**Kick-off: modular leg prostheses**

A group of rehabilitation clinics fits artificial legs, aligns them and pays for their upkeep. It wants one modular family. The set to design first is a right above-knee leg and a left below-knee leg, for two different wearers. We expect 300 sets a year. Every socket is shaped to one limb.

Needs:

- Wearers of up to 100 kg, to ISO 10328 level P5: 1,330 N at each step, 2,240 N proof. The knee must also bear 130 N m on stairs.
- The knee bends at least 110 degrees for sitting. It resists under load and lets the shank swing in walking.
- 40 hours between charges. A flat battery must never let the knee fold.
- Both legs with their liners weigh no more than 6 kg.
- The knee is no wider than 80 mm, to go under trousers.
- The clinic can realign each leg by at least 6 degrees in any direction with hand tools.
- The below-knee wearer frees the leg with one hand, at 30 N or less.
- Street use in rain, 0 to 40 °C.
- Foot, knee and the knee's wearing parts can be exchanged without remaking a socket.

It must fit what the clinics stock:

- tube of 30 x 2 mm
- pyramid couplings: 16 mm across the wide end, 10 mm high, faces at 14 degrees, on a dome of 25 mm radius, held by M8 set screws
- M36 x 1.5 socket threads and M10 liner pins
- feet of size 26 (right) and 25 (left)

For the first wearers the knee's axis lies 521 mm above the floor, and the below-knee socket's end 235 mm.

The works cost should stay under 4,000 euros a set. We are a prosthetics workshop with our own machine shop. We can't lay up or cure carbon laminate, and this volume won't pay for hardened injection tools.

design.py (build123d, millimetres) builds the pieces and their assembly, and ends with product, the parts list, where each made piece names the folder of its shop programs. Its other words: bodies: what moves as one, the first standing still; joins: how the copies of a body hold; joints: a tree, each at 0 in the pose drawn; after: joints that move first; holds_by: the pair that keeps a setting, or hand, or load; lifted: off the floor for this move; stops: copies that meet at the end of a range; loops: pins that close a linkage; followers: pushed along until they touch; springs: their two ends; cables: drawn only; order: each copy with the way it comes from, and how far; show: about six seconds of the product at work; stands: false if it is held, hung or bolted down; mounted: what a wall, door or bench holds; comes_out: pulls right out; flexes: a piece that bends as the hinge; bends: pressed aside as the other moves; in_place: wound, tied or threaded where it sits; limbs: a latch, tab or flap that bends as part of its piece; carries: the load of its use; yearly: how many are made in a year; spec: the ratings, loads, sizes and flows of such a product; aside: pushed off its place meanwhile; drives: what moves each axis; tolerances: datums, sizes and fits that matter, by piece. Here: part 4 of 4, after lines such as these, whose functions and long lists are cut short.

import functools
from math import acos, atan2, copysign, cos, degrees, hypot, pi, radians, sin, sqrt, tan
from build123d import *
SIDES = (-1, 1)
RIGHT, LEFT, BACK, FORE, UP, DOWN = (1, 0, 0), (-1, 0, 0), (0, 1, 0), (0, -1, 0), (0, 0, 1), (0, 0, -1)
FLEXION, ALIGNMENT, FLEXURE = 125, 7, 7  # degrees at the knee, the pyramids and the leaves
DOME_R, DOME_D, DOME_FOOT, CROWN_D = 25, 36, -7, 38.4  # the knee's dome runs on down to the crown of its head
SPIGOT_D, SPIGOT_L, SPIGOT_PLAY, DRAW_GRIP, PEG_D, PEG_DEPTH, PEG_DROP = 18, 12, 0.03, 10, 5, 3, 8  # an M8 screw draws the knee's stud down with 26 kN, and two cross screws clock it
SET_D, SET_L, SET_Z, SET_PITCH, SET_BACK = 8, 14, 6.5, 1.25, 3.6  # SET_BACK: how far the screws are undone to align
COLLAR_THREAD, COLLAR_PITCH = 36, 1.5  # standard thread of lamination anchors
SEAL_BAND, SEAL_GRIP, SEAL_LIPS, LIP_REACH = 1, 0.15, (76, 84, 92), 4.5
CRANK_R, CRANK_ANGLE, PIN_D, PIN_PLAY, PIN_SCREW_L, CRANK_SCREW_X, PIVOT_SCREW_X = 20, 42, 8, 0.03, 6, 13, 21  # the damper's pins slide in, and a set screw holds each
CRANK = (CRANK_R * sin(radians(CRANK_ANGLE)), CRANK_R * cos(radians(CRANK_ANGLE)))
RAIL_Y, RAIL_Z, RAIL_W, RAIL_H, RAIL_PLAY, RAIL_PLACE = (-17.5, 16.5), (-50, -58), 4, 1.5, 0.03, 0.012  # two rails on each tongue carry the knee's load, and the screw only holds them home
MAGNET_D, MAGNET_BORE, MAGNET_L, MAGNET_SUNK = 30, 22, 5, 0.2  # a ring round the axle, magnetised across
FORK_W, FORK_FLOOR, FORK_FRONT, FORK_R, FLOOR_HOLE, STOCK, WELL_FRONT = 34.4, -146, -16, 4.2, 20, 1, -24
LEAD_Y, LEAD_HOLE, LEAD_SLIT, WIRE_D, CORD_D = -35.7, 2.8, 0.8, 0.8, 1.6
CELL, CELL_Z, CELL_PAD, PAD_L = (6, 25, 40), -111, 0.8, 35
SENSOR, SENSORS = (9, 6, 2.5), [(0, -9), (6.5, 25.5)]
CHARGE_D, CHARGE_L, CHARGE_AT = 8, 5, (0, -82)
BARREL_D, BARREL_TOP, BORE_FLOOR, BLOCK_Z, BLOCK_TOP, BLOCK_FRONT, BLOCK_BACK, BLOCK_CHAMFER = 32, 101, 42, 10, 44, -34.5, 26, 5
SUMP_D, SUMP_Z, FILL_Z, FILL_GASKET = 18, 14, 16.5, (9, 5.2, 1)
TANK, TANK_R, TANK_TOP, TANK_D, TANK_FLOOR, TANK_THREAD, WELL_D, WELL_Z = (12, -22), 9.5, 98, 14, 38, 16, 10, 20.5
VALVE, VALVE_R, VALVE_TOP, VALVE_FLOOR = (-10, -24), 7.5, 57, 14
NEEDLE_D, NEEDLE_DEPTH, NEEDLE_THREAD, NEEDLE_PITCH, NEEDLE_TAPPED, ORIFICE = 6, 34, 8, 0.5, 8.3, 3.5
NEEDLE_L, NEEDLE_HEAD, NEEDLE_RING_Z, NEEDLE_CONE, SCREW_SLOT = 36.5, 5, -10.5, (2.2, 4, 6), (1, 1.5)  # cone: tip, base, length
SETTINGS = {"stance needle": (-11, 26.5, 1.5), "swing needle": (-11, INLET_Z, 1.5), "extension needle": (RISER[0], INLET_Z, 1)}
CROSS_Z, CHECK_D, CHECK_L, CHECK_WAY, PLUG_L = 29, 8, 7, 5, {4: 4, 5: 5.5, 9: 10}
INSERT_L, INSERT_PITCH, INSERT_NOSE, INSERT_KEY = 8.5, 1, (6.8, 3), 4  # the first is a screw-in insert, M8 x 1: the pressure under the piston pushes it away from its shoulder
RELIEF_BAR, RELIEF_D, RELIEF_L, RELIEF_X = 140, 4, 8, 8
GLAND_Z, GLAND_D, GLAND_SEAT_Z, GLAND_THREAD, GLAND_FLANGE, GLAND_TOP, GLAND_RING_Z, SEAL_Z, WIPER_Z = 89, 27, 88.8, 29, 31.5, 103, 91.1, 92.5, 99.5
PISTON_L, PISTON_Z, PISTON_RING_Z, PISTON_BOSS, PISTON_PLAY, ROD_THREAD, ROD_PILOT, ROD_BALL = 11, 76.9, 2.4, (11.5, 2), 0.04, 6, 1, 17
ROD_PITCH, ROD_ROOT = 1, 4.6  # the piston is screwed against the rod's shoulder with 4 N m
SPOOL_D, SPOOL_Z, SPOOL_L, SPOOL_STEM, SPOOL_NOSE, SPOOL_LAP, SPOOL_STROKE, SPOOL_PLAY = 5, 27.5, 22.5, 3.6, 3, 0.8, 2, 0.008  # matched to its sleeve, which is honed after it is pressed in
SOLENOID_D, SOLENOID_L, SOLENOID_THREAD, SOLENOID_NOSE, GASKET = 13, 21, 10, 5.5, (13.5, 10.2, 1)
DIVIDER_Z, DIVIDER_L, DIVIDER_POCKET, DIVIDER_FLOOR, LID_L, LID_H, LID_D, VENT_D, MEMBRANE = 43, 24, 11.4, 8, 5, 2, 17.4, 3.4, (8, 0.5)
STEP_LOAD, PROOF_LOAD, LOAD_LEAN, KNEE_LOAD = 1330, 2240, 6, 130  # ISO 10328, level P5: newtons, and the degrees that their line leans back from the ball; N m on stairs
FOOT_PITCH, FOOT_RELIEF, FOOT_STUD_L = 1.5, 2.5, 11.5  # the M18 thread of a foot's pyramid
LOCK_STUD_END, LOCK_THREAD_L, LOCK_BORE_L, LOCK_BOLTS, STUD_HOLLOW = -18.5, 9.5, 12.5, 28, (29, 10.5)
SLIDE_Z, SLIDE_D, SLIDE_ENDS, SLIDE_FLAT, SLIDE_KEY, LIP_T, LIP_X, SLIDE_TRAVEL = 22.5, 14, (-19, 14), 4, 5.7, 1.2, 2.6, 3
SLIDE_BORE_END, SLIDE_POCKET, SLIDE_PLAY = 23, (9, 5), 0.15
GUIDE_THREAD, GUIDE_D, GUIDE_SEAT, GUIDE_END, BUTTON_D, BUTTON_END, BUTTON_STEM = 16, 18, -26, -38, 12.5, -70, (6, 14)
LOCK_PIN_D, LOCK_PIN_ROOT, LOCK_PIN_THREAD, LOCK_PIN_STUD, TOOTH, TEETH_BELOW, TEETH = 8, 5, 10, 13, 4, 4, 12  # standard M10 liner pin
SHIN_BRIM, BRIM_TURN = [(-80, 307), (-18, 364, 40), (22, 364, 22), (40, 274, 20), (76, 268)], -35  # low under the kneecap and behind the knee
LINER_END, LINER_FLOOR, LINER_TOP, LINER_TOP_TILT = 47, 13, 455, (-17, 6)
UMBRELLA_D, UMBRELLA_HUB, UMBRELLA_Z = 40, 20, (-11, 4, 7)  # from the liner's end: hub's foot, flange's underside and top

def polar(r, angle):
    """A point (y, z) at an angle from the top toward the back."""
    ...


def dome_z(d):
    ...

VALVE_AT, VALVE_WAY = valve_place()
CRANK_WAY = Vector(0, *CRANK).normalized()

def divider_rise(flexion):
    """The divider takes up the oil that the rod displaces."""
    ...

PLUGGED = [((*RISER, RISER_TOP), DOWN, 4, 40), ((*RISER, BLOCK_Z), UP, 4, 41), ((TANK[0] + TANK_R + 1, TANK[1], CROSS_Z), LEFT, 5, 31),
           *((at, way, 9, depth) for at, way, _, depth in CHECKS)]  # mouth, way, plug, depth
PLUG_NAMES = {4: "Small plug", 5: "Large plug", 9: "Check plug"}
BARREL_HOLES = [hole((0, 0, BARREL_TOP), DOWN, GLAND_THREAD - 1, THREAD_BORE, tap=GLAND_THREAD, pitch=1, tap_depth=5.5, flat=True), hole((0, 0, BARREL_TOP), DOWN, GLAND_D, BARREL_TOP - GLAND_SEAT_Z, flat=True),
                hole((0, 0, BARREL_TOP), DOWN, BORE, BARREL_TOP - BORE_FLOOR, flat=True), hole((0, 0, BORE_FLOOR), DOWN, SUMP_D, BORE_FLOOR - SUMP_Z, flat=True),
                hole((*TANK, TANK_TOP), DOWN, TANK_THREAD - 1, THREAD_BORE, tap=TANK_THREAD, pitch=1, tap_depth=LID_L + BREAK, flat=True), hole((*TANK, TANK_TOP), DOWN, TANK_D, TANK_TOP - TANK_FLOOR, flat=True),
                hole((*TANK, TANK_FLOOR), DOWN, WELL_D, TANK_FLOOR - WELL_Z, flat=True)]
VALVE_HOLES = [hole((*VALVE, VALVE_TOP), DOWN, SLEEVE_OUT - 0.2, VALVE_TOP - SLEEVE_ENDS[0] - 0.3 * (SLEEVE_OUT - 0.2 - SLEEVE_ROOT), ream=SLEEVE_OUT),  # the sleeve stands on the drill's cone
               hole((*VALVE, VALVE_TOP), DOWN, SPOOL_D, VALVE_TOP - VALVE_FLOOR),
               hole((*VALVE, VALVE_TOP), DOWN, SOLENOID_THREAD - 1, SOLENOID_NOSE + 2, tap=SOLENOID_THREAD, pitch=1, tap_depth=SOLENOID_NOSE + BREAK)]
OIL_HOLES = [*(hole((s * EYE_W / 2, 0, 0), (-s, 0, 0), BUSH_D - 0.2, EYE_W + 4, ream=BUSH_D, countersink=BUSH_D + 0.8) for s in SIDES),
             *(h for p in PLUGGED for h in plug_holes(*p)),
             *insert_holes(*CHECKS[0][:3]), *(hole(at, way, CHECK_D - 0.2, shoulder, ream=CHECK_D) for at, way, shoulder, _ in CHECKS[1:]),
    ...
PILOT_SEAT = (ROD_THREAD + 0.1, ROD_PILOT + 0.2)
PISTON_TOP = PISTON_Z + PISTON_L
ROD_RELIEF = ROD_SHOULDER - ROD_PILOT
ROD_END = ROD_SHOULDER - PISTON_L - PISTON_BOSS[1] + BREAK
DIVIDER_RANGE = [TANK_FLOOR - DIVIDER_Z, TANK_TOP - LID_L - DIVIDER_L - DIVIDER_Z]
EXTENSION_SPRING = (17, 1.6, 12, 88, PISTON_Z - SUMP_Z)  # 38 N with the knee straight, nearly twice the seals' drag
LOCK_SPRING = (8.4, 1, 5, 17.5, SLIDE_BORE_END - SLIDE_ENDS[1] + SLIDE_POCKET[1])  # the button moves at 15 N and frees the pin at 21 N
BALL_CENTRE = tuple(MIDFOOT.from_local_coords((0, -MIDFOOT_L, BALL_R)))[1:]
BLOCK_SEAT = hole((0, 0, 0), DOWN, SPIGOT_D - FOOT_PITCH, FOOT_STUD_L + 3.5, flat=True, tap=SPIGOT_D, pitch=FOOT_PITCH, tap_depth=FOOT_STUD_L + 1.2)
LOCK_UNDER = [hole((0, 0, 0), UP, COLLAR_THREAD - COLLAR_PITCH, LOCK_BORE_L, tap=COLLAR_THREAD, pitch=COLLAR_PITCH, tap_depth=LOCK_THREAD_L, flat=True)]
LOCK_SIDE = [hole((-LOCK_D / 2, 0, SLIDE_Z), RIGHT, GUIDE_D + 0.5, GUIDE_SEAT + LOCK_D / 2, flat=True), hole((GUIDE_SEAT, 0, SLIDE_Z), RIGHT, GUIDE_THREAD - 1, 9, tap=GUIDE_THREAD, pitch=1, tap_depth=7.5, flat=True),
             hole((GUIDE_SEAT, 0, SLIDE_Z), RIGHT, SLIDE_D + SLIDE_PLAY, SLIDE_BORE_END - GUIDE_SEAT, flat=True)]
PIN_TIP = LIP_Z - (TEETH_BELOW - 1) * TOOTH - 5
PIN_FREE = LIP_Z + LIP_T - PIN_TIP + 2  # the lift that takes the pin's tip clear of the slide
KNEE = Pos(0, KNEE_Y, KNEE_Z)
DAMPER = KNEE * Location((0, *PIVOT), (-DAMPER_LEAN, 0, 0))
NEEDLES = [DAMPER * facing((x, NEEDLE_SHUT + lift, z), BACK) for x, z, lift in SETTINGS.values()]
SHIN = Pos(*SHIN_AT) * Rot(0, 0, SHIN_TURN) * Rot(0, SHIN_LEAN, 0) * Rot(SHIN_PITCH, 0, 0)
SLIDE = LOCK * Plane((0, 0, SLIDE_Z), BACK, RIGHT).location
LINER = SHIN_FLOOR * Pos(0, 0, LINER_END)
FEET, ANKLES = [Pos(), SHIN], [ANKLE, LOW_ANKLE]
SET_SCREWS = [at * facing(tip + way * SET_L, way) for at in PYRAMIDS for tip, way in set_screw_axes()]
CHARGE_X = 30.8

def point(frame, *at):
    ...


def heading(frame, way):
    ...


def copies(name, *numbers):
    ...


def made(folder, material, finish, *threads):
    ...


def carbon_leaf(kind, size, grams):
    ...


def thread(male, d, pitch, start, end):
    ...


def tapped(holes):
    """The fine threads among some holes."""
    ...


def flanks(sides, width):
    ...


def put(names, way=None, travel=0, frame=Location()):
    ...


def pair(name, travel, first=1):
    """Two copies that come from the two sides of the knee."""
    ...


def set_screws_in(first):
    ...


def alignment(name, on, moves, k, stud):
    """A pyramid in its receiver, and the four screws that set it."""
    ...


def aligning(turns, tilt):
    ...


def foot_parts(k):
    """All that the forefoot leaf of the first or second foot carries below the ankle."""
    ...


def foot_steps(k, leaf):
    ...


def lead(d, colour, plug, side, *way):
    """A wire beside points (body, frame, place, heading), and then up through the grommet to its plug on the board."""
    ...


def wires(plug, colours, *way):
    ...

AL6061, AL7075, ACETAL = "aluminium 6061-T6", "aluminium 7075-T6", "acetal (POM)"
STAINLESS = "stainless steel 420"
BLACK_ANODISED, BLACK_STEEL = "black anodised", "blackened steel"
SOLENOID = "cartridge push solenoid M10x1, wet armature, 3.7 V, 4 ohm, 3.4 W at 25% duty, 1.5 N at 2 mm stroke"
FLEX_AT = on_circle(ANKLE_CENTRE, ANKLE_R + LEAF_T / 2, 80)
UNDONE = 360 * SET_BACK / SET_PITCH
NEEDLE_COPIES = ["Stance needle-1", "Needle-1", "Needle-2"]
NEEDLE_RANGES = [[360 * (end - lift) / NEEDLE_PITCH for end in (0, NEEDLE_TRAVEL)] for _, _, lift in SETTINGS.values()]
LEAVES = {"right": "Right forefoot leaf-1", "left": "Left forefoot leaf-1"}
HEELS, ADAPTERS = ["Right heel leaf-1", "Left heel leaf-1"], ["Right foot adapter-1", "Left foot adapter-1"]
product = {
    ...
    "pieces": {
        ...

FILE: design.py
        "Lead grommet": made("lead_grommet", "rubber EPDM", "black rubber"),
        "Control board": made("control_board", "FR4", "green"),
        "Cylinder": made("cylinder", AL7075, "anodised aluminium", *tapped([*BARREL_HOLES, *VALVE_HOLES, *OIL_HOLES])),
        "Gland": made("gland", "phosphor bronze", "bronze", thread(True, GLAND_THREAD, 1, BARREL_TOP - 6.2, BARREL_TOP - 1.5)),
        "Piston": made("piston", "phosphor bronze", "bronze", thread(False, ROD_THREAD, ROD_PITCH, -PISTON_BOSS[1], PISTON_L - PILOT_SEAT[1])),
        "Piston rod": made("piston_rod", "alloy steel 42CrMo4", "chrome", thread(True, ROD_THREAD, ROD_PITCH, ROD_END, ROD_RELIEF - 2)),
        "Needle": made("needle", "stainless steel 303", "stainless steel", thread(True, NEEDLE_THREAD, NEEDLE_PITCH, -NEEDLE_HEAD, 0)),
        "Stance needle": made("stance_needle", "stainless steel 303", "stainless steel", thread(True, NEEDLE_THREAD, NEEDLE_PITCH, -NEEDLE_HEAD, 0)),
        "Needle keeper": made("needle_keeper", "stainless steel 304", "stainless steel"),
        "Valve sleeve": made("valve_sleeve", STAINLESS, "ground steel"),
        "Spool": made("spool", STAINLESS, "ground steel"),
        "Divider": made("divider", AL6061, "aluminium"),
        "Reservoir lid": made("reservoir_lid", AL6061, "aluminium", thread(True, TANK_THREAD, 1, -LID_L, -1.5)),
        "Extension spring": made("extension_spring", "spring steel", "steel"),
        "Divider spring": made("divider_spring", "stainless steel 304", "stainless steel"),
        "Spool spring": made("spool_spring", "stainless steel 304", "stainless steel"),
        "Tube": made("tube", AL7075, "#c9cacb anodised aluminium"),
        "Tube adapter": made("tube_adapter", STAINLESS, "stainless steel"),
        "Right foot adapter": made("right_foot_adapter", AL7075, BLACK_ANODISED, *tapped([BLOCK_SEAT])),
        "Left foot adapter": made("left_foot_adapter", AL7075, BLACK_ANODISED, *tapped([BLOCK_SEAT])),
        "Foot stud": made("foot_stud", STAINLESS, "stainless steel", thread(True, SPIGOT_D, FOOT_PITCH, DOME_FOOT - FOOT_STUD_L, DOME_FOOT - FOOT_RELIEF)),
        "Heel wedge": made("heel_wedge", "rubber NR", "black rubber"),
        "Toe strap": made("toe_strap", "rubber NR", "#e2cfa8 rubber"),
        "Sole pad": made("sole_pad", "rubber NR", "#e2cfa8 rubber"),
        "Heel nut": made("heel_nut", "stainless steel 303", "stainless steel"),
        "Double receiver": made("double_receiver", AL7075, BLACK_ANODISED),
        "Lock stud": made("lock_stud", STAINLESS, "stainless steel", thread(True, COLLAR_THREAD, COLLAR_PITCH, LOCK_STUD_END, dome_z(DOME_D))),
        "Lock housing": made("lock_housing", AL7075, BLACK_ANODISED, *tapped([*LOCK_UNDER, *LOCK_SIDE])),
        "Lock slide": made("lock_slide", STAINLESS, "stainless steel", thread(True, BUTTON_STEM[0], 1, SLIDE_ENDS[0] - BUTTON_STEM[1], SLIDE_ENDS[0] - 1.6)),
        "Lock spring": made("lock_spring", "stainless steel 304", "stainless steel"),
        "Button guide": made("button_guide", AL6061, BLACK_ANODISED, thread(True, GUIDE_THREAD, 1, GUIDE_SEAT + 1.5, SLIDE_ENDS[0])),
        "Lock button": made("lock_button", ACETAL, "#ece6e0 plastic", thread(False, BUTTON_STEM[0], 1, SLIDE_ENDS[0], SLIDE_ENDS[0] - BUTTON_STEM[1] - 2)),
        "Lock plate": made("lock_plate", AL6061, "aluminium"),
        "Guide bush": made("guide_bush", "phosphor bronze", "bronze"),
        "Shin socket": made("shin_socket", "PETG", "clear"),
        "Shin liner": made("shin_liner", "silicone", "#b27a55 rubber"),
        "Liner cap": made("liner_cap", AL6061, "aluminium", thread(False, LOCK_PIN_THREAD, 1.5, UMBRELLA_Z[0], UMBRELLA_Z[0] + LOCK_PIN_STUD + 1.5)),
        "Lock pin": made("lock_pin", STAINLESS, "stainless steel", thread(True, LOCK_PIN_THREAD, 1.5, UMBRELLA_Z[0] + 2.4, UMBRELLA_Z[0] + LOCK_PIN_STUD)),
        "Right forefoot leaf": carbon_leaf("forefoot", 26, 164),
        "Left forefoot leaf": carbon_leaf("forefoot", 25, 130),
        "Right heel leaf": carbon_leaf("heel", 26, 66),
        "Left heel leaf": carbon_leaf("heel", 25, 55),
        "Socket wrap": {"bought": "carbon fibre casting tape for sockets, 50 mm wide, impregnated with resin", "material": "carbon fibre and resin", "finish": "#23272b plastic", "grams": 165},
        "Seal ring": {"bought": f"movable seal ring for suction liners, 48 cm round, with three folding lips that stand {LIP_REACH} mm high when free", "material": "silicone", "finish": "#9a9c9e rubber", "grams": 20},
        "Air valve": {"bought": "air check valve for suction sockets, 16 mm, pressed to let air in", "material": "ABS", "finish": "white plastic", "grams": 3},
        "Pinch screw": {"bought": "ISO4762 M5x16", "finish": BLACK_STEEL},
        "Floor screw": {"bought": "ISO10642 M5x12", "finish": "stainless steel"},
        "Set screw": {"bought": f"ISO4026 M{SET_D}x{SET_L}", "finish": BLACK_STEEL},
        "Stud screw": {"bought": "ISO4762 M5x20", "finish": BLACK_STEEL},
        "Knee stud screw": {"bought": "ISO4762 M8x20", "finish": BLACK_STEEL},
        "Magnet": {"bought": f"neodymium ring magnet {MAGNET_D} x {MAGNET_BORE} x {MAGNET_L}, N42, diametrically magnetised", "material": "sintered NdFeB", "finish": "nickel", "grams": 12.3},
        "Pin screw": {"bought": f"ISO4026 M4x{PIN_SCREW_L}", "finish": BLACK_STEEL},
        "Stop washer": {"bought": "large or penny washer ISO7093 M4, 12 x 1, stainless", "material": "stainless steel", "finish": "stainless steel", "grams": 0.8},
        "Needle bearing": {"bought": "drawn cup needle bearing HK1214-2RS, 12 x 16 x 14, sealed at both ends and greased", "material": "bearing steel 100Cr6", "finish": "bright steel", "grams": 7},
        "Crank pin": {"bought": "hardened dowel pin 8 m6 x 40, steel, ISO 8734", "material": "hardened steel, 60 HRC", "finish": "ground steel", "grams": 15.78},
        "Lower pin": {"bought": "hardened pull dowel 8 m6 x 50, steel, ISO 8735, tapped M5 for its extractor", "material": "hardened steel, 60 HRC", "finish": "ground steel", "grams": 18.4},
        "Axle washer": {"bought": "large or penny washer ISO7093 M5, 15 x 1, zinc steel", "material": "mild steel", "finish": "zinc steel", "grams": 1.2},
        "Axle screw": {"bought": "ISO7380 M5x10"},
        "Stop screw": {"bought": "ISO7380 M4x10", "finish": BLACK_STEEL},
        "Front cheek screw": {"bought": "ISO10642 M5x10", "finish": "stainless steel"},
        "Clamp screw": {"bought": "ISO4762 M6x25", "finish": BLACK_STEEL},
        "Cap screw": {"bought": "TAPPING 2.2x9.5"},
        "Board screw": {"bought": "ISO7045 M2.5x5"},
        "Cell": {"bought": "rechargeable lithium-ion battery in a hard plastic case, 3.7 V, 0.5 Ah, 6 x 25 x 40, with protection circuit and thermistor", "material": "lithium-ion cell in ABS", "finish": "black plastic", "grams": 12},
        "Cell pad": {"bought": "double-sided foam tape 25 x 0.8", "material": "foam", "finish": "black foam", "grams": 0.3},
        "Load sensor": {"bought": "bonded strain sensor, full bridge 1 kohm, 3 V", "material": "stainless steel", "finish": "stainless steel", "grams": 1},
        "Charging socket": {"bought": "magnetic charging socket, 4 poles, 5 V 1 A, 8 mm", "material": "brass", "finish": "black plastic", "grams": 1.5},
        "Eye bush": {"bought": "wrapped composite bush 8 x 10 x 10", "material": "mild steel strip with sintered bronze and PTFE lining", "finish": "tin-plated steel", "grams": 2.12},
        "Pivot bush": {"bought": "wrapped composite flanged bush 8 x 10 x 9.5, flange 15 x 1", "material": "mild steel strip with sintered bronze and PTFE lining", "finish": "tin-plated steel", "grams": 2.8},
        "Bore seal": {"bought": "ORING 22.4x2", "material": "rubber NBR"},
        "Gland seal": {"bought": "ORING 24x1.5", "material": "rubber NBR"},
        "Rod seal": {"bought": "ORING 9.5x2", "material": "rubber NBR"},
        "Rod wiper": {"bought": "ORING 9.5x1.5", "material": "rubber NBR"},
        "Needle seal": {"bought": "ORING 4.2x1", "material": "rubber NBR"},
        "Divider seal": {"bought": "ORING 11x1.5", "material": "rubber NBR"},
        "Small plug": {"bought": "ball expander sealing plug 4 x 4, 350 bar", "material": "stainless steel", "finish": "stainless steel", "grams": 0.3},
        "Large plug": {"bought": "ball expander sealing plug 5 x 5.5, 350 bar", "material": "stainless steel", "finish": "stainless steel", "grams": 0.7},
        "Check plug": {"bought": "ball expander sealing plug 9 x 10, 350 bar", "material": "stainless steel", "finish": "stainless steel", "grams": 4},
        "Keeper screw": {"bought": "ISO7380 M3x6", "finish": "stainless steel"},
        "Vent membrane": {"bought": "self-adhesive vent membrane, 8 mm, lets air through and keeps water out", "material": "acrylic membrane on nylon fabric", "finish": "white plastic", "grams": 0.03},
        "Relief valve": {"bought": f"press-in pressure relief valve insert 4 x 8, opens at {RELIEF_BAR} bar", "material": "stainless steel", "finish": "stainless steel", "grams": 0.6},
        "Solenoid gasket": {"bought": "flat sealing ring DIN 7603 10 x 13.5 x 1, copper, for M10", "material": "copper, annealed", "finish": "copper", "grams": 0.55},
        "Fill screw": {"bought": "ISO7380 M5x8", "finish": "stainless steel"},
        "Fill gasket": {"bought": "flat sealing ring DIN 7603 5 x 9 x 1, copper, for M5", "material": "copper, annealed", "finish": "copper", "grams": 0.4},
        "Piston shim": {"bought": "damper valve shim 6 x 24 x 0.1, hardened strip", "material": "spring steel", "finish": "bright steel", "grams": 0.3},
        "Check valve": {"bought": "press-in check valve insert 8 x 7, 200 bar, 0.3 bar drop at 3.5 l/min", "material": "stainless steel", "finish": "stainless steel", "grams": 1.8},
        "Screw-in check valve": {"bought": "check valve insert M8 x 1, 8.5 long, free toward its nose, 200 bar, 0.7 bar drop at 3.5 l/min", "material": "stainless steel", "finish": "stainless steel", "grams": 2,
                                 "threads": [thread(True, CHECK_D, INSERT_PITCH, -INSERT_L, -INSERT_NOSE[1])]},

        "Solenoid": {"bought": SOLENOID, "material": "steel and copper", "finish": "zinc steel", "grams": 17, "threads": [thread(True, SOLENOID_THREAD, 1, 0, -SOLENOID_NOSE)]},
        "Solenoid plunger": {"bought": SOLENOID, "material": "steel", "finish": "steel", "grams": 3},
        "Stud peg": {"bought": f"ISO2338 {PEG_D}x8"},
        "Leaf washer": {"bought": "ISO7089 M8", "finish": BLACK_STEEL},
        "Leaf screw": {"bought": "ISO7380 M8x20", "finish": BLACK_STEEL},
        "Heel washer": {"bought": "large or penny washer ISO7093 M6, 18 x 1.6, zinc steel", "material": "mild steel", "finish": "zinc steel", "grams": 2.8},
        "Heel bolt": {"bought": "ISO4017 M6x14", "finish": "stainless steel"},
        "Key screw": {"bought": "ISO7380 M8x16", "finish": BLACK_STEEL},
        "Lock screw": {"bought": "ISO4762 M5x20"},
    },
    "bodies": {
        "limbs": ["Thigh socket-1", "Shin liner-1"],
        "shin": ["Shin socket-1", "Lock housing-1", "Lock stud-1", "Pinch screw-2", "Key screw-1", "Button guide-1", "Lock spring-1", "Lock plate-1", "Guide bush-1", *copies("Lock screw", 1, 2, 3, 4)],
        "rotor": ["Rotor-1", "Pyramid stud-1", "Knee stud screw-1", "Magnet-1", "Crank pin-1", "Pin screw-1", *(c for name in ("Stud collar", "Stud screw", "Needle bearing") for c in copies(name, 1, 2))],
        "shank": ["Frame-1", "Outer cheek-1", "Inner cheek-1", "Axle-1", "Stop pin-1", "Bumper-1", "Lower pin-1", "Clamp screw-1", "Knee cap-1", "Control board-1", "Cell-1", "Charging socket-1", "Tube-1",
                  "Tube adapter-1", "Cell pad-1", *copies("Board screw", 1, 2, 3), "Lead grommet-1", "Cap gasket-1", "Pin screw-2",
                  *(c for name in ("Thrust washer", "Axle washer", "Axle screw", "Side disc", "Stop washer", "Stop screw", "Front cheek screw", "Cap screw", "Load sensor")
                    for c in copies(name, 1, 2))],
        "damper": ["Cylinder-1", "Gland-1", "Gland seal-1", "Rod seal-1", "Rod wiper-1", "Solenoid-1", "Solenoid gasket-1", "Reservoir lid-1", "Vent membrane-1", "Extension spring-1", "Spool spring-1",
                   "Divider spring-1", "Valve sleeve-1", "Needle keeper-1", "Large plug-1", "Fill screw-1", "Fill gasket-1",
                   "Screw-in check valve-1", "Check valve-1", *(c for name in ("Pivot bush", "Small plug", "Check plug", "Keeper screw") for c in copies(name, 1, 2))],
        **{name: [copy, f"Needle seal-{n}"] for n, (name, copy) in enumerate(zip(SETTINGS, NEEDLE_COPIES), 1)},
        "piston": ["Piston rod-1", "Piston-1", "Piston shim-1", "Bore seal-1", "Relief valve-1", "Eye bush-1"],
        "plunger": ["Solenoid plunger-1"],
        "spool": ["Spool-1"],
        "divider": ["Divider-1", "Divider seal-1"],
        **{f"{side} foot": [ADAPTERS[k - 1], f"Foot stud-{k}", f"Stud peg-{k}", *copies("Leaf washer", 2 * k - 1, 2 * k), *copies("Leaf screw", 2 * k - 1, 2 * k)]
           for k, (side, leaf) in enumerate(LEAVES.items(), 1)},
        **{f"{side} sole": [leaf, *foot_parts(k)] for k, (side, leaf) in enumerate(LEAVES.items(), 1)},
        "connector": ["Double receiver-1"],
        "lock slide": ["Lock slide-1", "Lock button-1"],
        **{f"set screw {n}": [f"Set screw-{n}"] for n in range(1, len(SET_SCREWS) + 1)},
    },
    # Every screw in metal but the three needles goes in with medium thread locker.
    "joins": [
        ["Air valve-1", "Thigh socket-1", "glue"], ["Socket wrap-1", "Thigh socket-1", "glue"], ["Floor plate-1", "Thigh socket-1", "glue"],
        ["Seal ring-1", "Thigh liner-1", "press"], ["Seal ring-1", "Thigh socket-1", "press"],  # its lips seal on the wall; 0.03 bar of vacuum under them carries 60 N
        ["Magnet-1", "Rotor-1", "glue"], *([c, "Rotor-1", "press"] for c in copies("Needle bearing", 1, 2)),
        ["Side disc-1", "Outer cheek-1", "press"], ["Side disc-2", "Inner cheek-1", "press"], ["Bumper-1", "Stop pin-1", "press"],
        *([c, "Frame-1", "glue"] for c in ("Cell pad-1", "Cap gasket-1", "Charging socket-1", *copies("Load sensor", 1, 2))),
        ["Cell-1", "Cell pad-1", "glue"],
        ["Lead grommet-1", "Frame-1", "glue"],  # wedged between the window's sides, on a bead of silicone that peels off
        *([c, "Cylinder-1", "press"] for c in (*copies("Small plug", 1, 2), "Large plug-1", *copies("Check plug", 1, 2), "Valve sleeve-1")),
        ["Relief valve-1", "Piston-1", "press"], ["Vent membrane-1", "Reservoir lid-1", "glue"],
        ["Tube-1", "Frame-1", "clamp"], ["Tube-1", "Tube adapter-1", "glue"],
        *([c, "Cylinder-1", "press"] for c in (*copies("Pivot bush", 1, 2), "Check valve-1")), ["Eye bush-1", "Piston rod-1", "press"],
        ["Piston-1", "Piston rod-1", "glue"],  # thread locker, which also seals the thread
        *([c, leaf, "glue"] for k, leaf in enumerate(LEAVES.values(), 1) for c in (f"Heel wedge-{k}", f"Toe strap-{k}", *copies("Sole pad", 2 * k - 1, 2 * k))),
        ["Guide bush-1", "Lock plate-1", "press"], ["Lock plate-1", "Shin socket-1", "glue"], ["Shin liner-1", "Liner cap-1", "overmould"],
    ],
    "joints": [
        *alignment("socket alignment", "limbs", "rotor", 0, "Pyramid stud-1"),
        {"name": "knee", "type": "hinge", "on": "rotor", "moves": "shank", "at": point(KNEE, 0, 0, 0), "axis": list(RIGHT), "range": [0, FLEXION], "holds_by": "load", "lifted": True},
        {"name": "damper swing", "type": "hinge", "on": "shank", "moves": "damper", "at": point(DAMPER, 0, 0, 0), "axis": list(RIGHT)},
        {"name": "damper stroke", "type": "slide", "on": "damper", "moves": "piston", "at": point(DAMPER, 0, 0, PISTON_TOP), "axis": heading(DAMPER, DOWN)},
        {"name": "valve", "type": "slide", "on": "damper", "moves": "plunger", "at": point(DAMPER, *VALVE, VALVE_TOP), "axis": heading(DAMPER, DOWN), "range": [0, SPOOL_STROKE]},
        {"name": "spool", "type": "slide", "on": "damper", "moves": "spool", "at": point(DAMPER, *VALVE, SPOOL_Z), "axis": heading(DAMPER, DOWN), "range": [0, SPOOL_STROKE]},
        *({"name": name, "type": "screw", "on": "damper", "moves": name, "at": point(at, 0, 0, 0), "axis": heading(at, UP), "pitch": NEEDLE_PITCH, "range": ends, "holds_by": [f"Needle seal-{n}", "Cylinder-1"]}
          for n, (name, at, ends) in enumerate(zip(SETTINGS, NEEDLES, NEEDLE_RANGES), 1)),
        {"name": "divider", "type": "slide", "on": "damper", "moves": "divider", "at": point(DAMPER, *TANK, DIVIDER_Z), "axis": heading(DAMPER, UP), "range": DIVIDER_RANGE, "holds_by": "load"},
        *alignment("right foot alignment", "shank", "right foot", 1, "Foot stud-1"),
        {"name": "doffing", "type": "slide", "on": "limbs", "moves": "shin", "at": point(LINER, 0, 0, 0), "axis": heading(SHIN, DOWN), "range": [0, SHIN_BRIM[1][1] - LINER_END - PIN_TIP],
         "after": {"lock button": SLIDE_TRAVEL}, "comes_out": True, "holds_by": ["Lock slide-1", "Lock pin-1"], "lifted": True},
        *alignment("lock alignment", "shin", "connector", 2, "Lock stud-1"),
        *alignment("left foot alignment", "connector", "left foot", 3, "Foot stud-2"),
        {"name": "lock button", "type": "slide", "on": "shin", "moves": "lock slide", "at": point(SLIDE, 0, 0, 0), "axis": heading(SLIDE, UP), "range": [0, SLIDE_TRAVEL]},
        *({"name": f"{side} foot flexure", "type": "hinge", "on": f"{side} foot", "moves": f"{side} sole", "at": point(foot, 0, *FLEX_AT), "axis": heading(foot, LEFT), "range": [-FLEXURE, FLEXURE],
           "flexes": leaf, "lifted": True} for foot, (side, leaf) in zip(FEET, LEAVES.items())),
    ],
    "stops": [{"joint": "knee", "at": 0, "between": ["Rotor-1", "Bumper-1"]}, {"joint": "knee", "at": FLEXION, "between": ["Rotor-1", "Bumper-1"]},
              *({"joint": name, "at": at, "between": [copy, stop]} for name, copy, ends in zip(SETTINGS, NEEDLE_COPIES, NEEDLE_RANGES) for at, stop in zip(ends, ("Cylinder-1", "Needle keeper-1"))),
              *({"joint": "divider", "at": at, "between": ["Divider-1", stop]} for at, stop in zip(DIVIDER_RANGE, ("Cylinder-1", "Reservoir lid-1"))),
              {"joint": "lock button", "at": 0, "between": ["Lock slide-1", "Button guide-1"]}, {"joint": "lock button", "at": SLIDE_TRAVEL, "between": ["Lock slide-1", "Guide bush-1"]}],
    # Both rails of a cheek must enter and bear, so their flanks and those of the keyways are held close.
    "tolerances": {"Frame": flanks(SIDES, RAIL_W), "Outer cheek": flanks([-1], RAIL_W - RAIL_PLAY), "Inner cheek": flanks([1], RAIL_W - RAIL_PLAY)},
    "loops": [{"between": ["piston", "rotor"], "at": point(KNEE, 0, *CRANK), "axis": list(RIGHT)}],
    "bends": [["Shin liner-1", "Shin socket-1"]],  # the liner, with the limb in it, gives as the socket is drawn off
    "followers": [{"joint": "spool", "between": ["Spool-1", "Solenoid plunger-1"], "toward": -1}],
    "springs": [
        {"copy": "Extension spring-1", "from": ["damper", point(DAMPER, 0, 0, SUMP_Z)], "to": ["piston", point(DAMPER, 0, 0, SUMP_Z + EXTENSION_SPRING[4])]},
        {"copy": "Spool spring-1", "from": ["damper", point(DAMPER, *VALVE, VALVE_FLOOR)], "to": ["spool", point(DAMPER, *VALVE, SPOOL_Z)]},
        {"copy": "Divider spring-1", "from": ["divider", point(DAMPER, *TANK, DIVIDER_Z + DIVIDER_FLOOR)], "to": ["damper", point(DAMPER, *TANK, TANK_TOP)]},
        {"copy": "Lock spring-1", "from": ["lock slide", point(SLIDE, 0, 0, SLIDE_BORE_END - LOCK_SPRING[4])], "to": ["shin", point(SLIDE, 0, 0, SLIDE_BORE_END)]},
    ],
    # The wearer's hip swings the leg and the oil only resists; the controller moves nothing but the valve.
    "drives": [{"joint": "valve", "by": ["Solenoid-1", "Solenoid plunger-1"], "rated": 1.5, "peak": 1.9, "speed": 200}],
    # Rails: BAT, 3.7 V and 0.95 A at most from the protected cell (J1, with its thermistor) through a resettable fuse; +3V0 from the regulator, 8 mA awake and 30 uA asleep;
    # BRIDGE, which a MOSFET switches off when the leg lies still; CHG, 5 V and 0.1 A from the charging socket (J4) through a diode to the charger.
    # Solenoid: low-side MOSFET with flyback diode, J2; 0.93 A for 20 ms pulls it in, and pulses of 30% hold it.
    # Heel and toe sensors: one bridge amplifier each; four cores run from the heel's to the toe's solder tabs, and six from there to J3.
    # Knee angle: a field sensor on the board reads the rotor's ring magnet. Lean and swing of the shank: accelerometer and gyro on the board.
    # A buzzer tells of a low cell and of charging. The prosthetist sets the thresholds through the charging socket's two other poles.
    # There is no stop button: without current the spool shuts and the knee keeps its safe stance resistance. No cable crosses the knee axis.
    "cables": [
        *wires("cell", ("red", "white", "black"), ("shank", KNEE, (-22, -CELL[1] / 2, -92), FORE), ("shank", KNEE, (-18.5, -25.5, -85), (0.5, -0.8, 0.8))),
        *wires("valve", ("blue", "yellow"), ("damper", DAMPER, (VALVE[0], VALVE[1] - SOLENOID_D / 2, VALVE_TOP + 5), (0, -1, -0.6)), ("shank", KNEE, (-8.5, -24.5, -83), (0, -0.2, -1)),
               ("shank", KNEE, (-7, -29.5, -88), FORE), ("shank", KNEE, (-6, -33.5, -82), (0, -0.15, 1))),
        {"d": CORD_D, "finish": "grey plastic", "through": [["shank", point(KNEE, x, y + s * SENSOR[1] / 2, FORK_FLOOR + 1), list(BACK)] for (x, y), s in zip(SENSORS, (1, -1))]},
        lead(CORD_D, "grey", "sensors", 0, ("shank", KNEE, (SENSORS[0][0], SENSORS[0][1] - SENSOR[1] / 2, FORK_FLOOR + 2), FORE), ("shank", KNEE, (1, -21.5, -134), (0, -0.1, 1)),
             ("shank", KNEE, (1.5, -25, -124.5), (0, -0.6, 1)), ("shank", KNEE, (2, -28.5, -114), (0, -0.15, 1))),
        lead(CORD_D, "black", "charge", 0, ("shank", KNEE, (CHARGE_X - CHARGE_L, -CHARGE_D / 2 + 1, CHARGE_AT[1]), (-0.6, -1, 0)), ("shank", KNEE, (23.3, -18, -81), (-0.15, -1, 0.1)),
             ("shank", KNEE, (16, -31, -77), (-0.8, -0.7, 0.5))),
    ],
    "order": [
        {"group": "damper", "steps": [
            put("Cylinder-1"), *pair("Pivot bush", 12), put("Screw-in check valve-1", FORE, 28, DAMPER), put("Check valve-1", BACK, 28, DAMPER), put("Valve sleeve-1", UP, 38, DAMPER),
            *(put(f"{name}-{n}", -Vector(p[1]), 12, DAMPER) for size, name in PLUG_NAMES.items() for n, p in enumerate((p for p in PLUGGED if p[2] == size), 1)),
            put("Spool spring-1", UP, 46, DAMPER), put("Spool-1", UP, 32, DAMPER), put("Solenoid gasket-1", UP, 8, DAMPER), put(["Solenoid-1", "Solenoid plunger-1"], UP, 15, DAMPER),
            {"group": "divider", "steps": [put("Divider-1"), put("Divider seal-1", DOWN, 8, DAMPER)]}, put("@divider", UP, 58, DAMPER), put("Divider spring-1", UP, 52, DAMPER),
            put("Reservoir lid-1", UP, 12, DAMPER), put("Extension spring-1", UP, 85, DAMPER),
            {"group": "rod", "steps": [
                put("Piston rod-1"), put("Eye bush-1", RIGHT, 12),
                {"group": "gland", "steps": [put("Gland-1"), put("Gland seal-1", DOWN, 8, DAMPER), put("Rod seal-1", DOWN, 8, DAMPER), put("Rod wiper-1", UP, 8, DAMPER)]}, put("@gland", DOWN, 30, DAMPER),
                put("Piston shim-1", DOWN, 15, DAMPER),
                {"group": "piston", "steps": [put("Piston-1"), put("Relief valve-1", DOWN, 12, DAMPER), put("Bore seal-1", DOWN, 8, DAMPER)]}, put("@piston", DOWN, 14, DAMPER)]},
            put("@rod", UP, 30, DAMPER),
            *(step for n, copy in enumerate(NEEDLE_COPIES, 1)
              for step in ({"group": f"needle {n}", "steps": [put(copy), put(f"Needle seal-{n}", FORE, NEEDLE_L, DAMPER)]}, put(f"@needle {n}", BACK, NEEDLE_L + 4, DAMPER))),
            put("Needle keeper-1", BACK, 8, DAMPER), put(copies("Keeper screw", 1, 2), BACK, 10, DAMPER),
            put("Fill gasket-1", BACK, 6, DAMPER), put("Fill screw-1", BACK, 12, DAMPER), put("Vent membrane-1", UP, 8, DAMPER)]},
        {"group": "joint", "steps": [
            put("Rotor-1"), put("Pyramid stud-1", UP, 20), *pair("Stud collar", 10), *pair("Stud screw", 28), put("Knee stud screw-1", DOWN, 72), put("Magnet-1", RIGHT, 12), *pair("Needle bearing", 18),
            put("@damper", (0, 1, -1), 40), put("Crank pin-1", RIGHT, 50), put("Pin screw-1", CRANK_WAY, 10),
            put("Axle-1", RIGHT, 60), *pair("Thrust washer", 10),
            {"group": "stop", "steps": [put("Stop pin-1"), put("Bumper-1", LEFT, 55)]}, put("@stop", LEFT, 60), put("Outer cheek-1", LEFT, 12), put("Inner cheek-1", RIGHT, 12),
            *pair("Axle washer", 6), *pair("Axle screw", 14), *pair("Stop washer", 6), *pair("Stop screw", 14), *pair("Side disc", 8)]},
        {"group": "above-knee leg", "steps": [
            put("Frame-1"), put(copies("Load sensor", 1, 2), UP, 130), put("Charging socket-1", RIGHT, 10), put("Lead grommet-1", BACK, 70),
            {"put": ["@joint"], "path": [[0, 70, 0]]}, put("Lower pin-1", RIGHT, 55), put("Pin screw-2", BACK, 12),
            *pair("Front cheek screw", 16),
            {"group": "battery", "steps": [put("Cell-1"), put("Cell pad-1", LEFT, 5)]}, {"put": ["@battery"], "path": [[0.3, 0, 0], [0, 50, 0]]},
            put("Control board-1", FORE, 20), put(copies("Board screw", 1, 2, 3), FORE, 15), put("Cap gasket-1", FORE, 20), put("Knee cap-1", FORE, 30), put(copies("Cap screw", 1, 2), BACK, 70),
            {"group": "pylon", "steps": [put("Tube adapter-1"), put("Tube-1", UP, 35)]}, put("@pylon", DOWN, 35), put("Clamp screw-1", RIGHT, 36),
            {"group": "right foot", "steps": foot_steps(1, LEAVES["right"])}, put("@right foot", DOWN, 20), *set_screws_in(5),
            {"group": "thigh", "steps": [
                put("Socket anchor-1"), put("Thigh socket-1", UP, 20), put("Floor plate-1", UP, 240), put(copies("Floor screw", 1, 2, 3, 4), UP, 240),
                {"put": ["Socket wrap-1"], "in_place": "wound"}, put("Air valve-1", VALVE_WAY, 10), put("Socket receiver-1", DOWN, 26), put("Pinch screw-1", FORE, 20),
                {"group": "thigh liner", "steps": [put("Thigh liner-1"), put("Seal ring-1", DOWN, 100)]}, put("@thigh liner", UP, 260)]},
            put("@thigh", UP, 20), *set_screws_in(1)]},
        {"group": "below-knee leg", "steps": [
            put("Lock housing-1"), put("Lock stud-1", DOWN, 14, SHIN), put("Pinch screw-2", FORE, 22, SHIN),
            put("Lock spring-1", LEFT, 60, SHIN), put("Lock slide-1", LEFT, 48, SHIN), put("Key screw-1", FORE, 26, SHIN),
            put("Shin socket-1", UP, 15, SHIN), {"group": "plate", "steps": [put("Lock plate-1"), put("Guide bush-1", UP, 26, SHIN)]}, put("@plate", UP, 400, SHIN),
            put(copies("Lock screw", 1, 2, 3, 4), UP, 400, SHIN), put("Double receiver-1", DOWN, 20, SHIN), *set_screws_in(9),
            {"group": "left foot", "steps": foot_steps(2, LEAVES["left"])}, put("@left foot", DOWN, 20, SHIN), *set_screws_in(13),
            {"group": "liner", "steps": [put("Liner cap-1"), put("Shin liner-1", UP, 20, SHIN), put("Lock pin-1", DOWN, 18, SHIN)]},
            {**put("@liner", UP, 420, SHIN), "aside": {"Lock slide-1": heading(SLIDE, (0, 0, LOCK_PIN_D / 2 - LIP_X + 0.3))}}, put("Button guide-1", LEFT, 26, SHIN), put("Lock button-1", LEFT, 24, SHIN)]},
        put("@above-knee leg"), put("@below-knee leg", LEFT, 100),
    ],
    "show": [
        *({"move": aligning(turns, tilt), "seconds": 0.3} for turns, tilt in ((UNDONE, 0), (UNDONE, 4), (UNDONE, 0), (0, 0))),
        {"move": {"knee": 15, "divider": divider_rise(15), "right foot flexure": -FLEXURE, "left foot flexure": FLEXURE}, "seconds": 0.5},
        {"move": {"knee": 0, "divider": 0, "right foot flexure": FLEXURE, "left foot flexure": 0}, "seconds": 0.7},
        {"move": {"valve": SPOOL_STROKE}, "seconds": 0.1},
        {"move": {"knee": 62, "divider": divider_rise(62), "right foot flexure": 0, "left foot flexure": -FLEXURE}, "seconds": 0.7},
        {"move": {"knee": 0, "divider": 0, "valve": 0, "left foot flexure": 0}, "seconds": 0.7},
        {"move": {"knee": 110, "divider": divider_rise(110), "lock button": SLIDE_TRAVEL}, "seconds": 1.2},
        {"move": {"doffing": PIN_FREE}, "seconds": 0.5},
        {"move": {"knee": 0, "divider": 0, "doffing": 0}, "seconds": 1},
        {"move": {"lock button": 0}, "seconds": 0.2},
    ],
    "carries": [{"on": [leaf], "newtons": STEP_LOAD, "way": list(UP)} for leaf in LEAVES.values()],
    "spec": {"grams": 5200, "volts": 3.7, "run_hours": 40,
             "loads": [{"in": "Cylinder-1", "bar": RELIEF_BAR}, {"joint": "knee", "newton_metres": KNEE_LOAD},
                       *({"on": leaf, "newtons": PROOF_LOAD, "way": heading(foot, (0, *polar(1, LOAD_LEAN))), "at": point(foot, 0, BALL_CENTRE[0], 0)} for foot, leaf in zip(FEET, LEAVES.values()))],
             # No state is shut: with the spool closed, the stance needle still lets the knee yield
             "flows": [{"of": "hydraulic oil", "bar": RELIEF_BAR, "in": point(DAMPER, 0, 0, BORE_FLOOR + 4), "out": point(DAMPER, *TANK, CROSS_Z), "open": {"valve": SPOOL_STROKE}, "bore": 2}]},
    "stands": False,
    "mounted": ["Thigh liner-1", "Shin liner-1"],
}
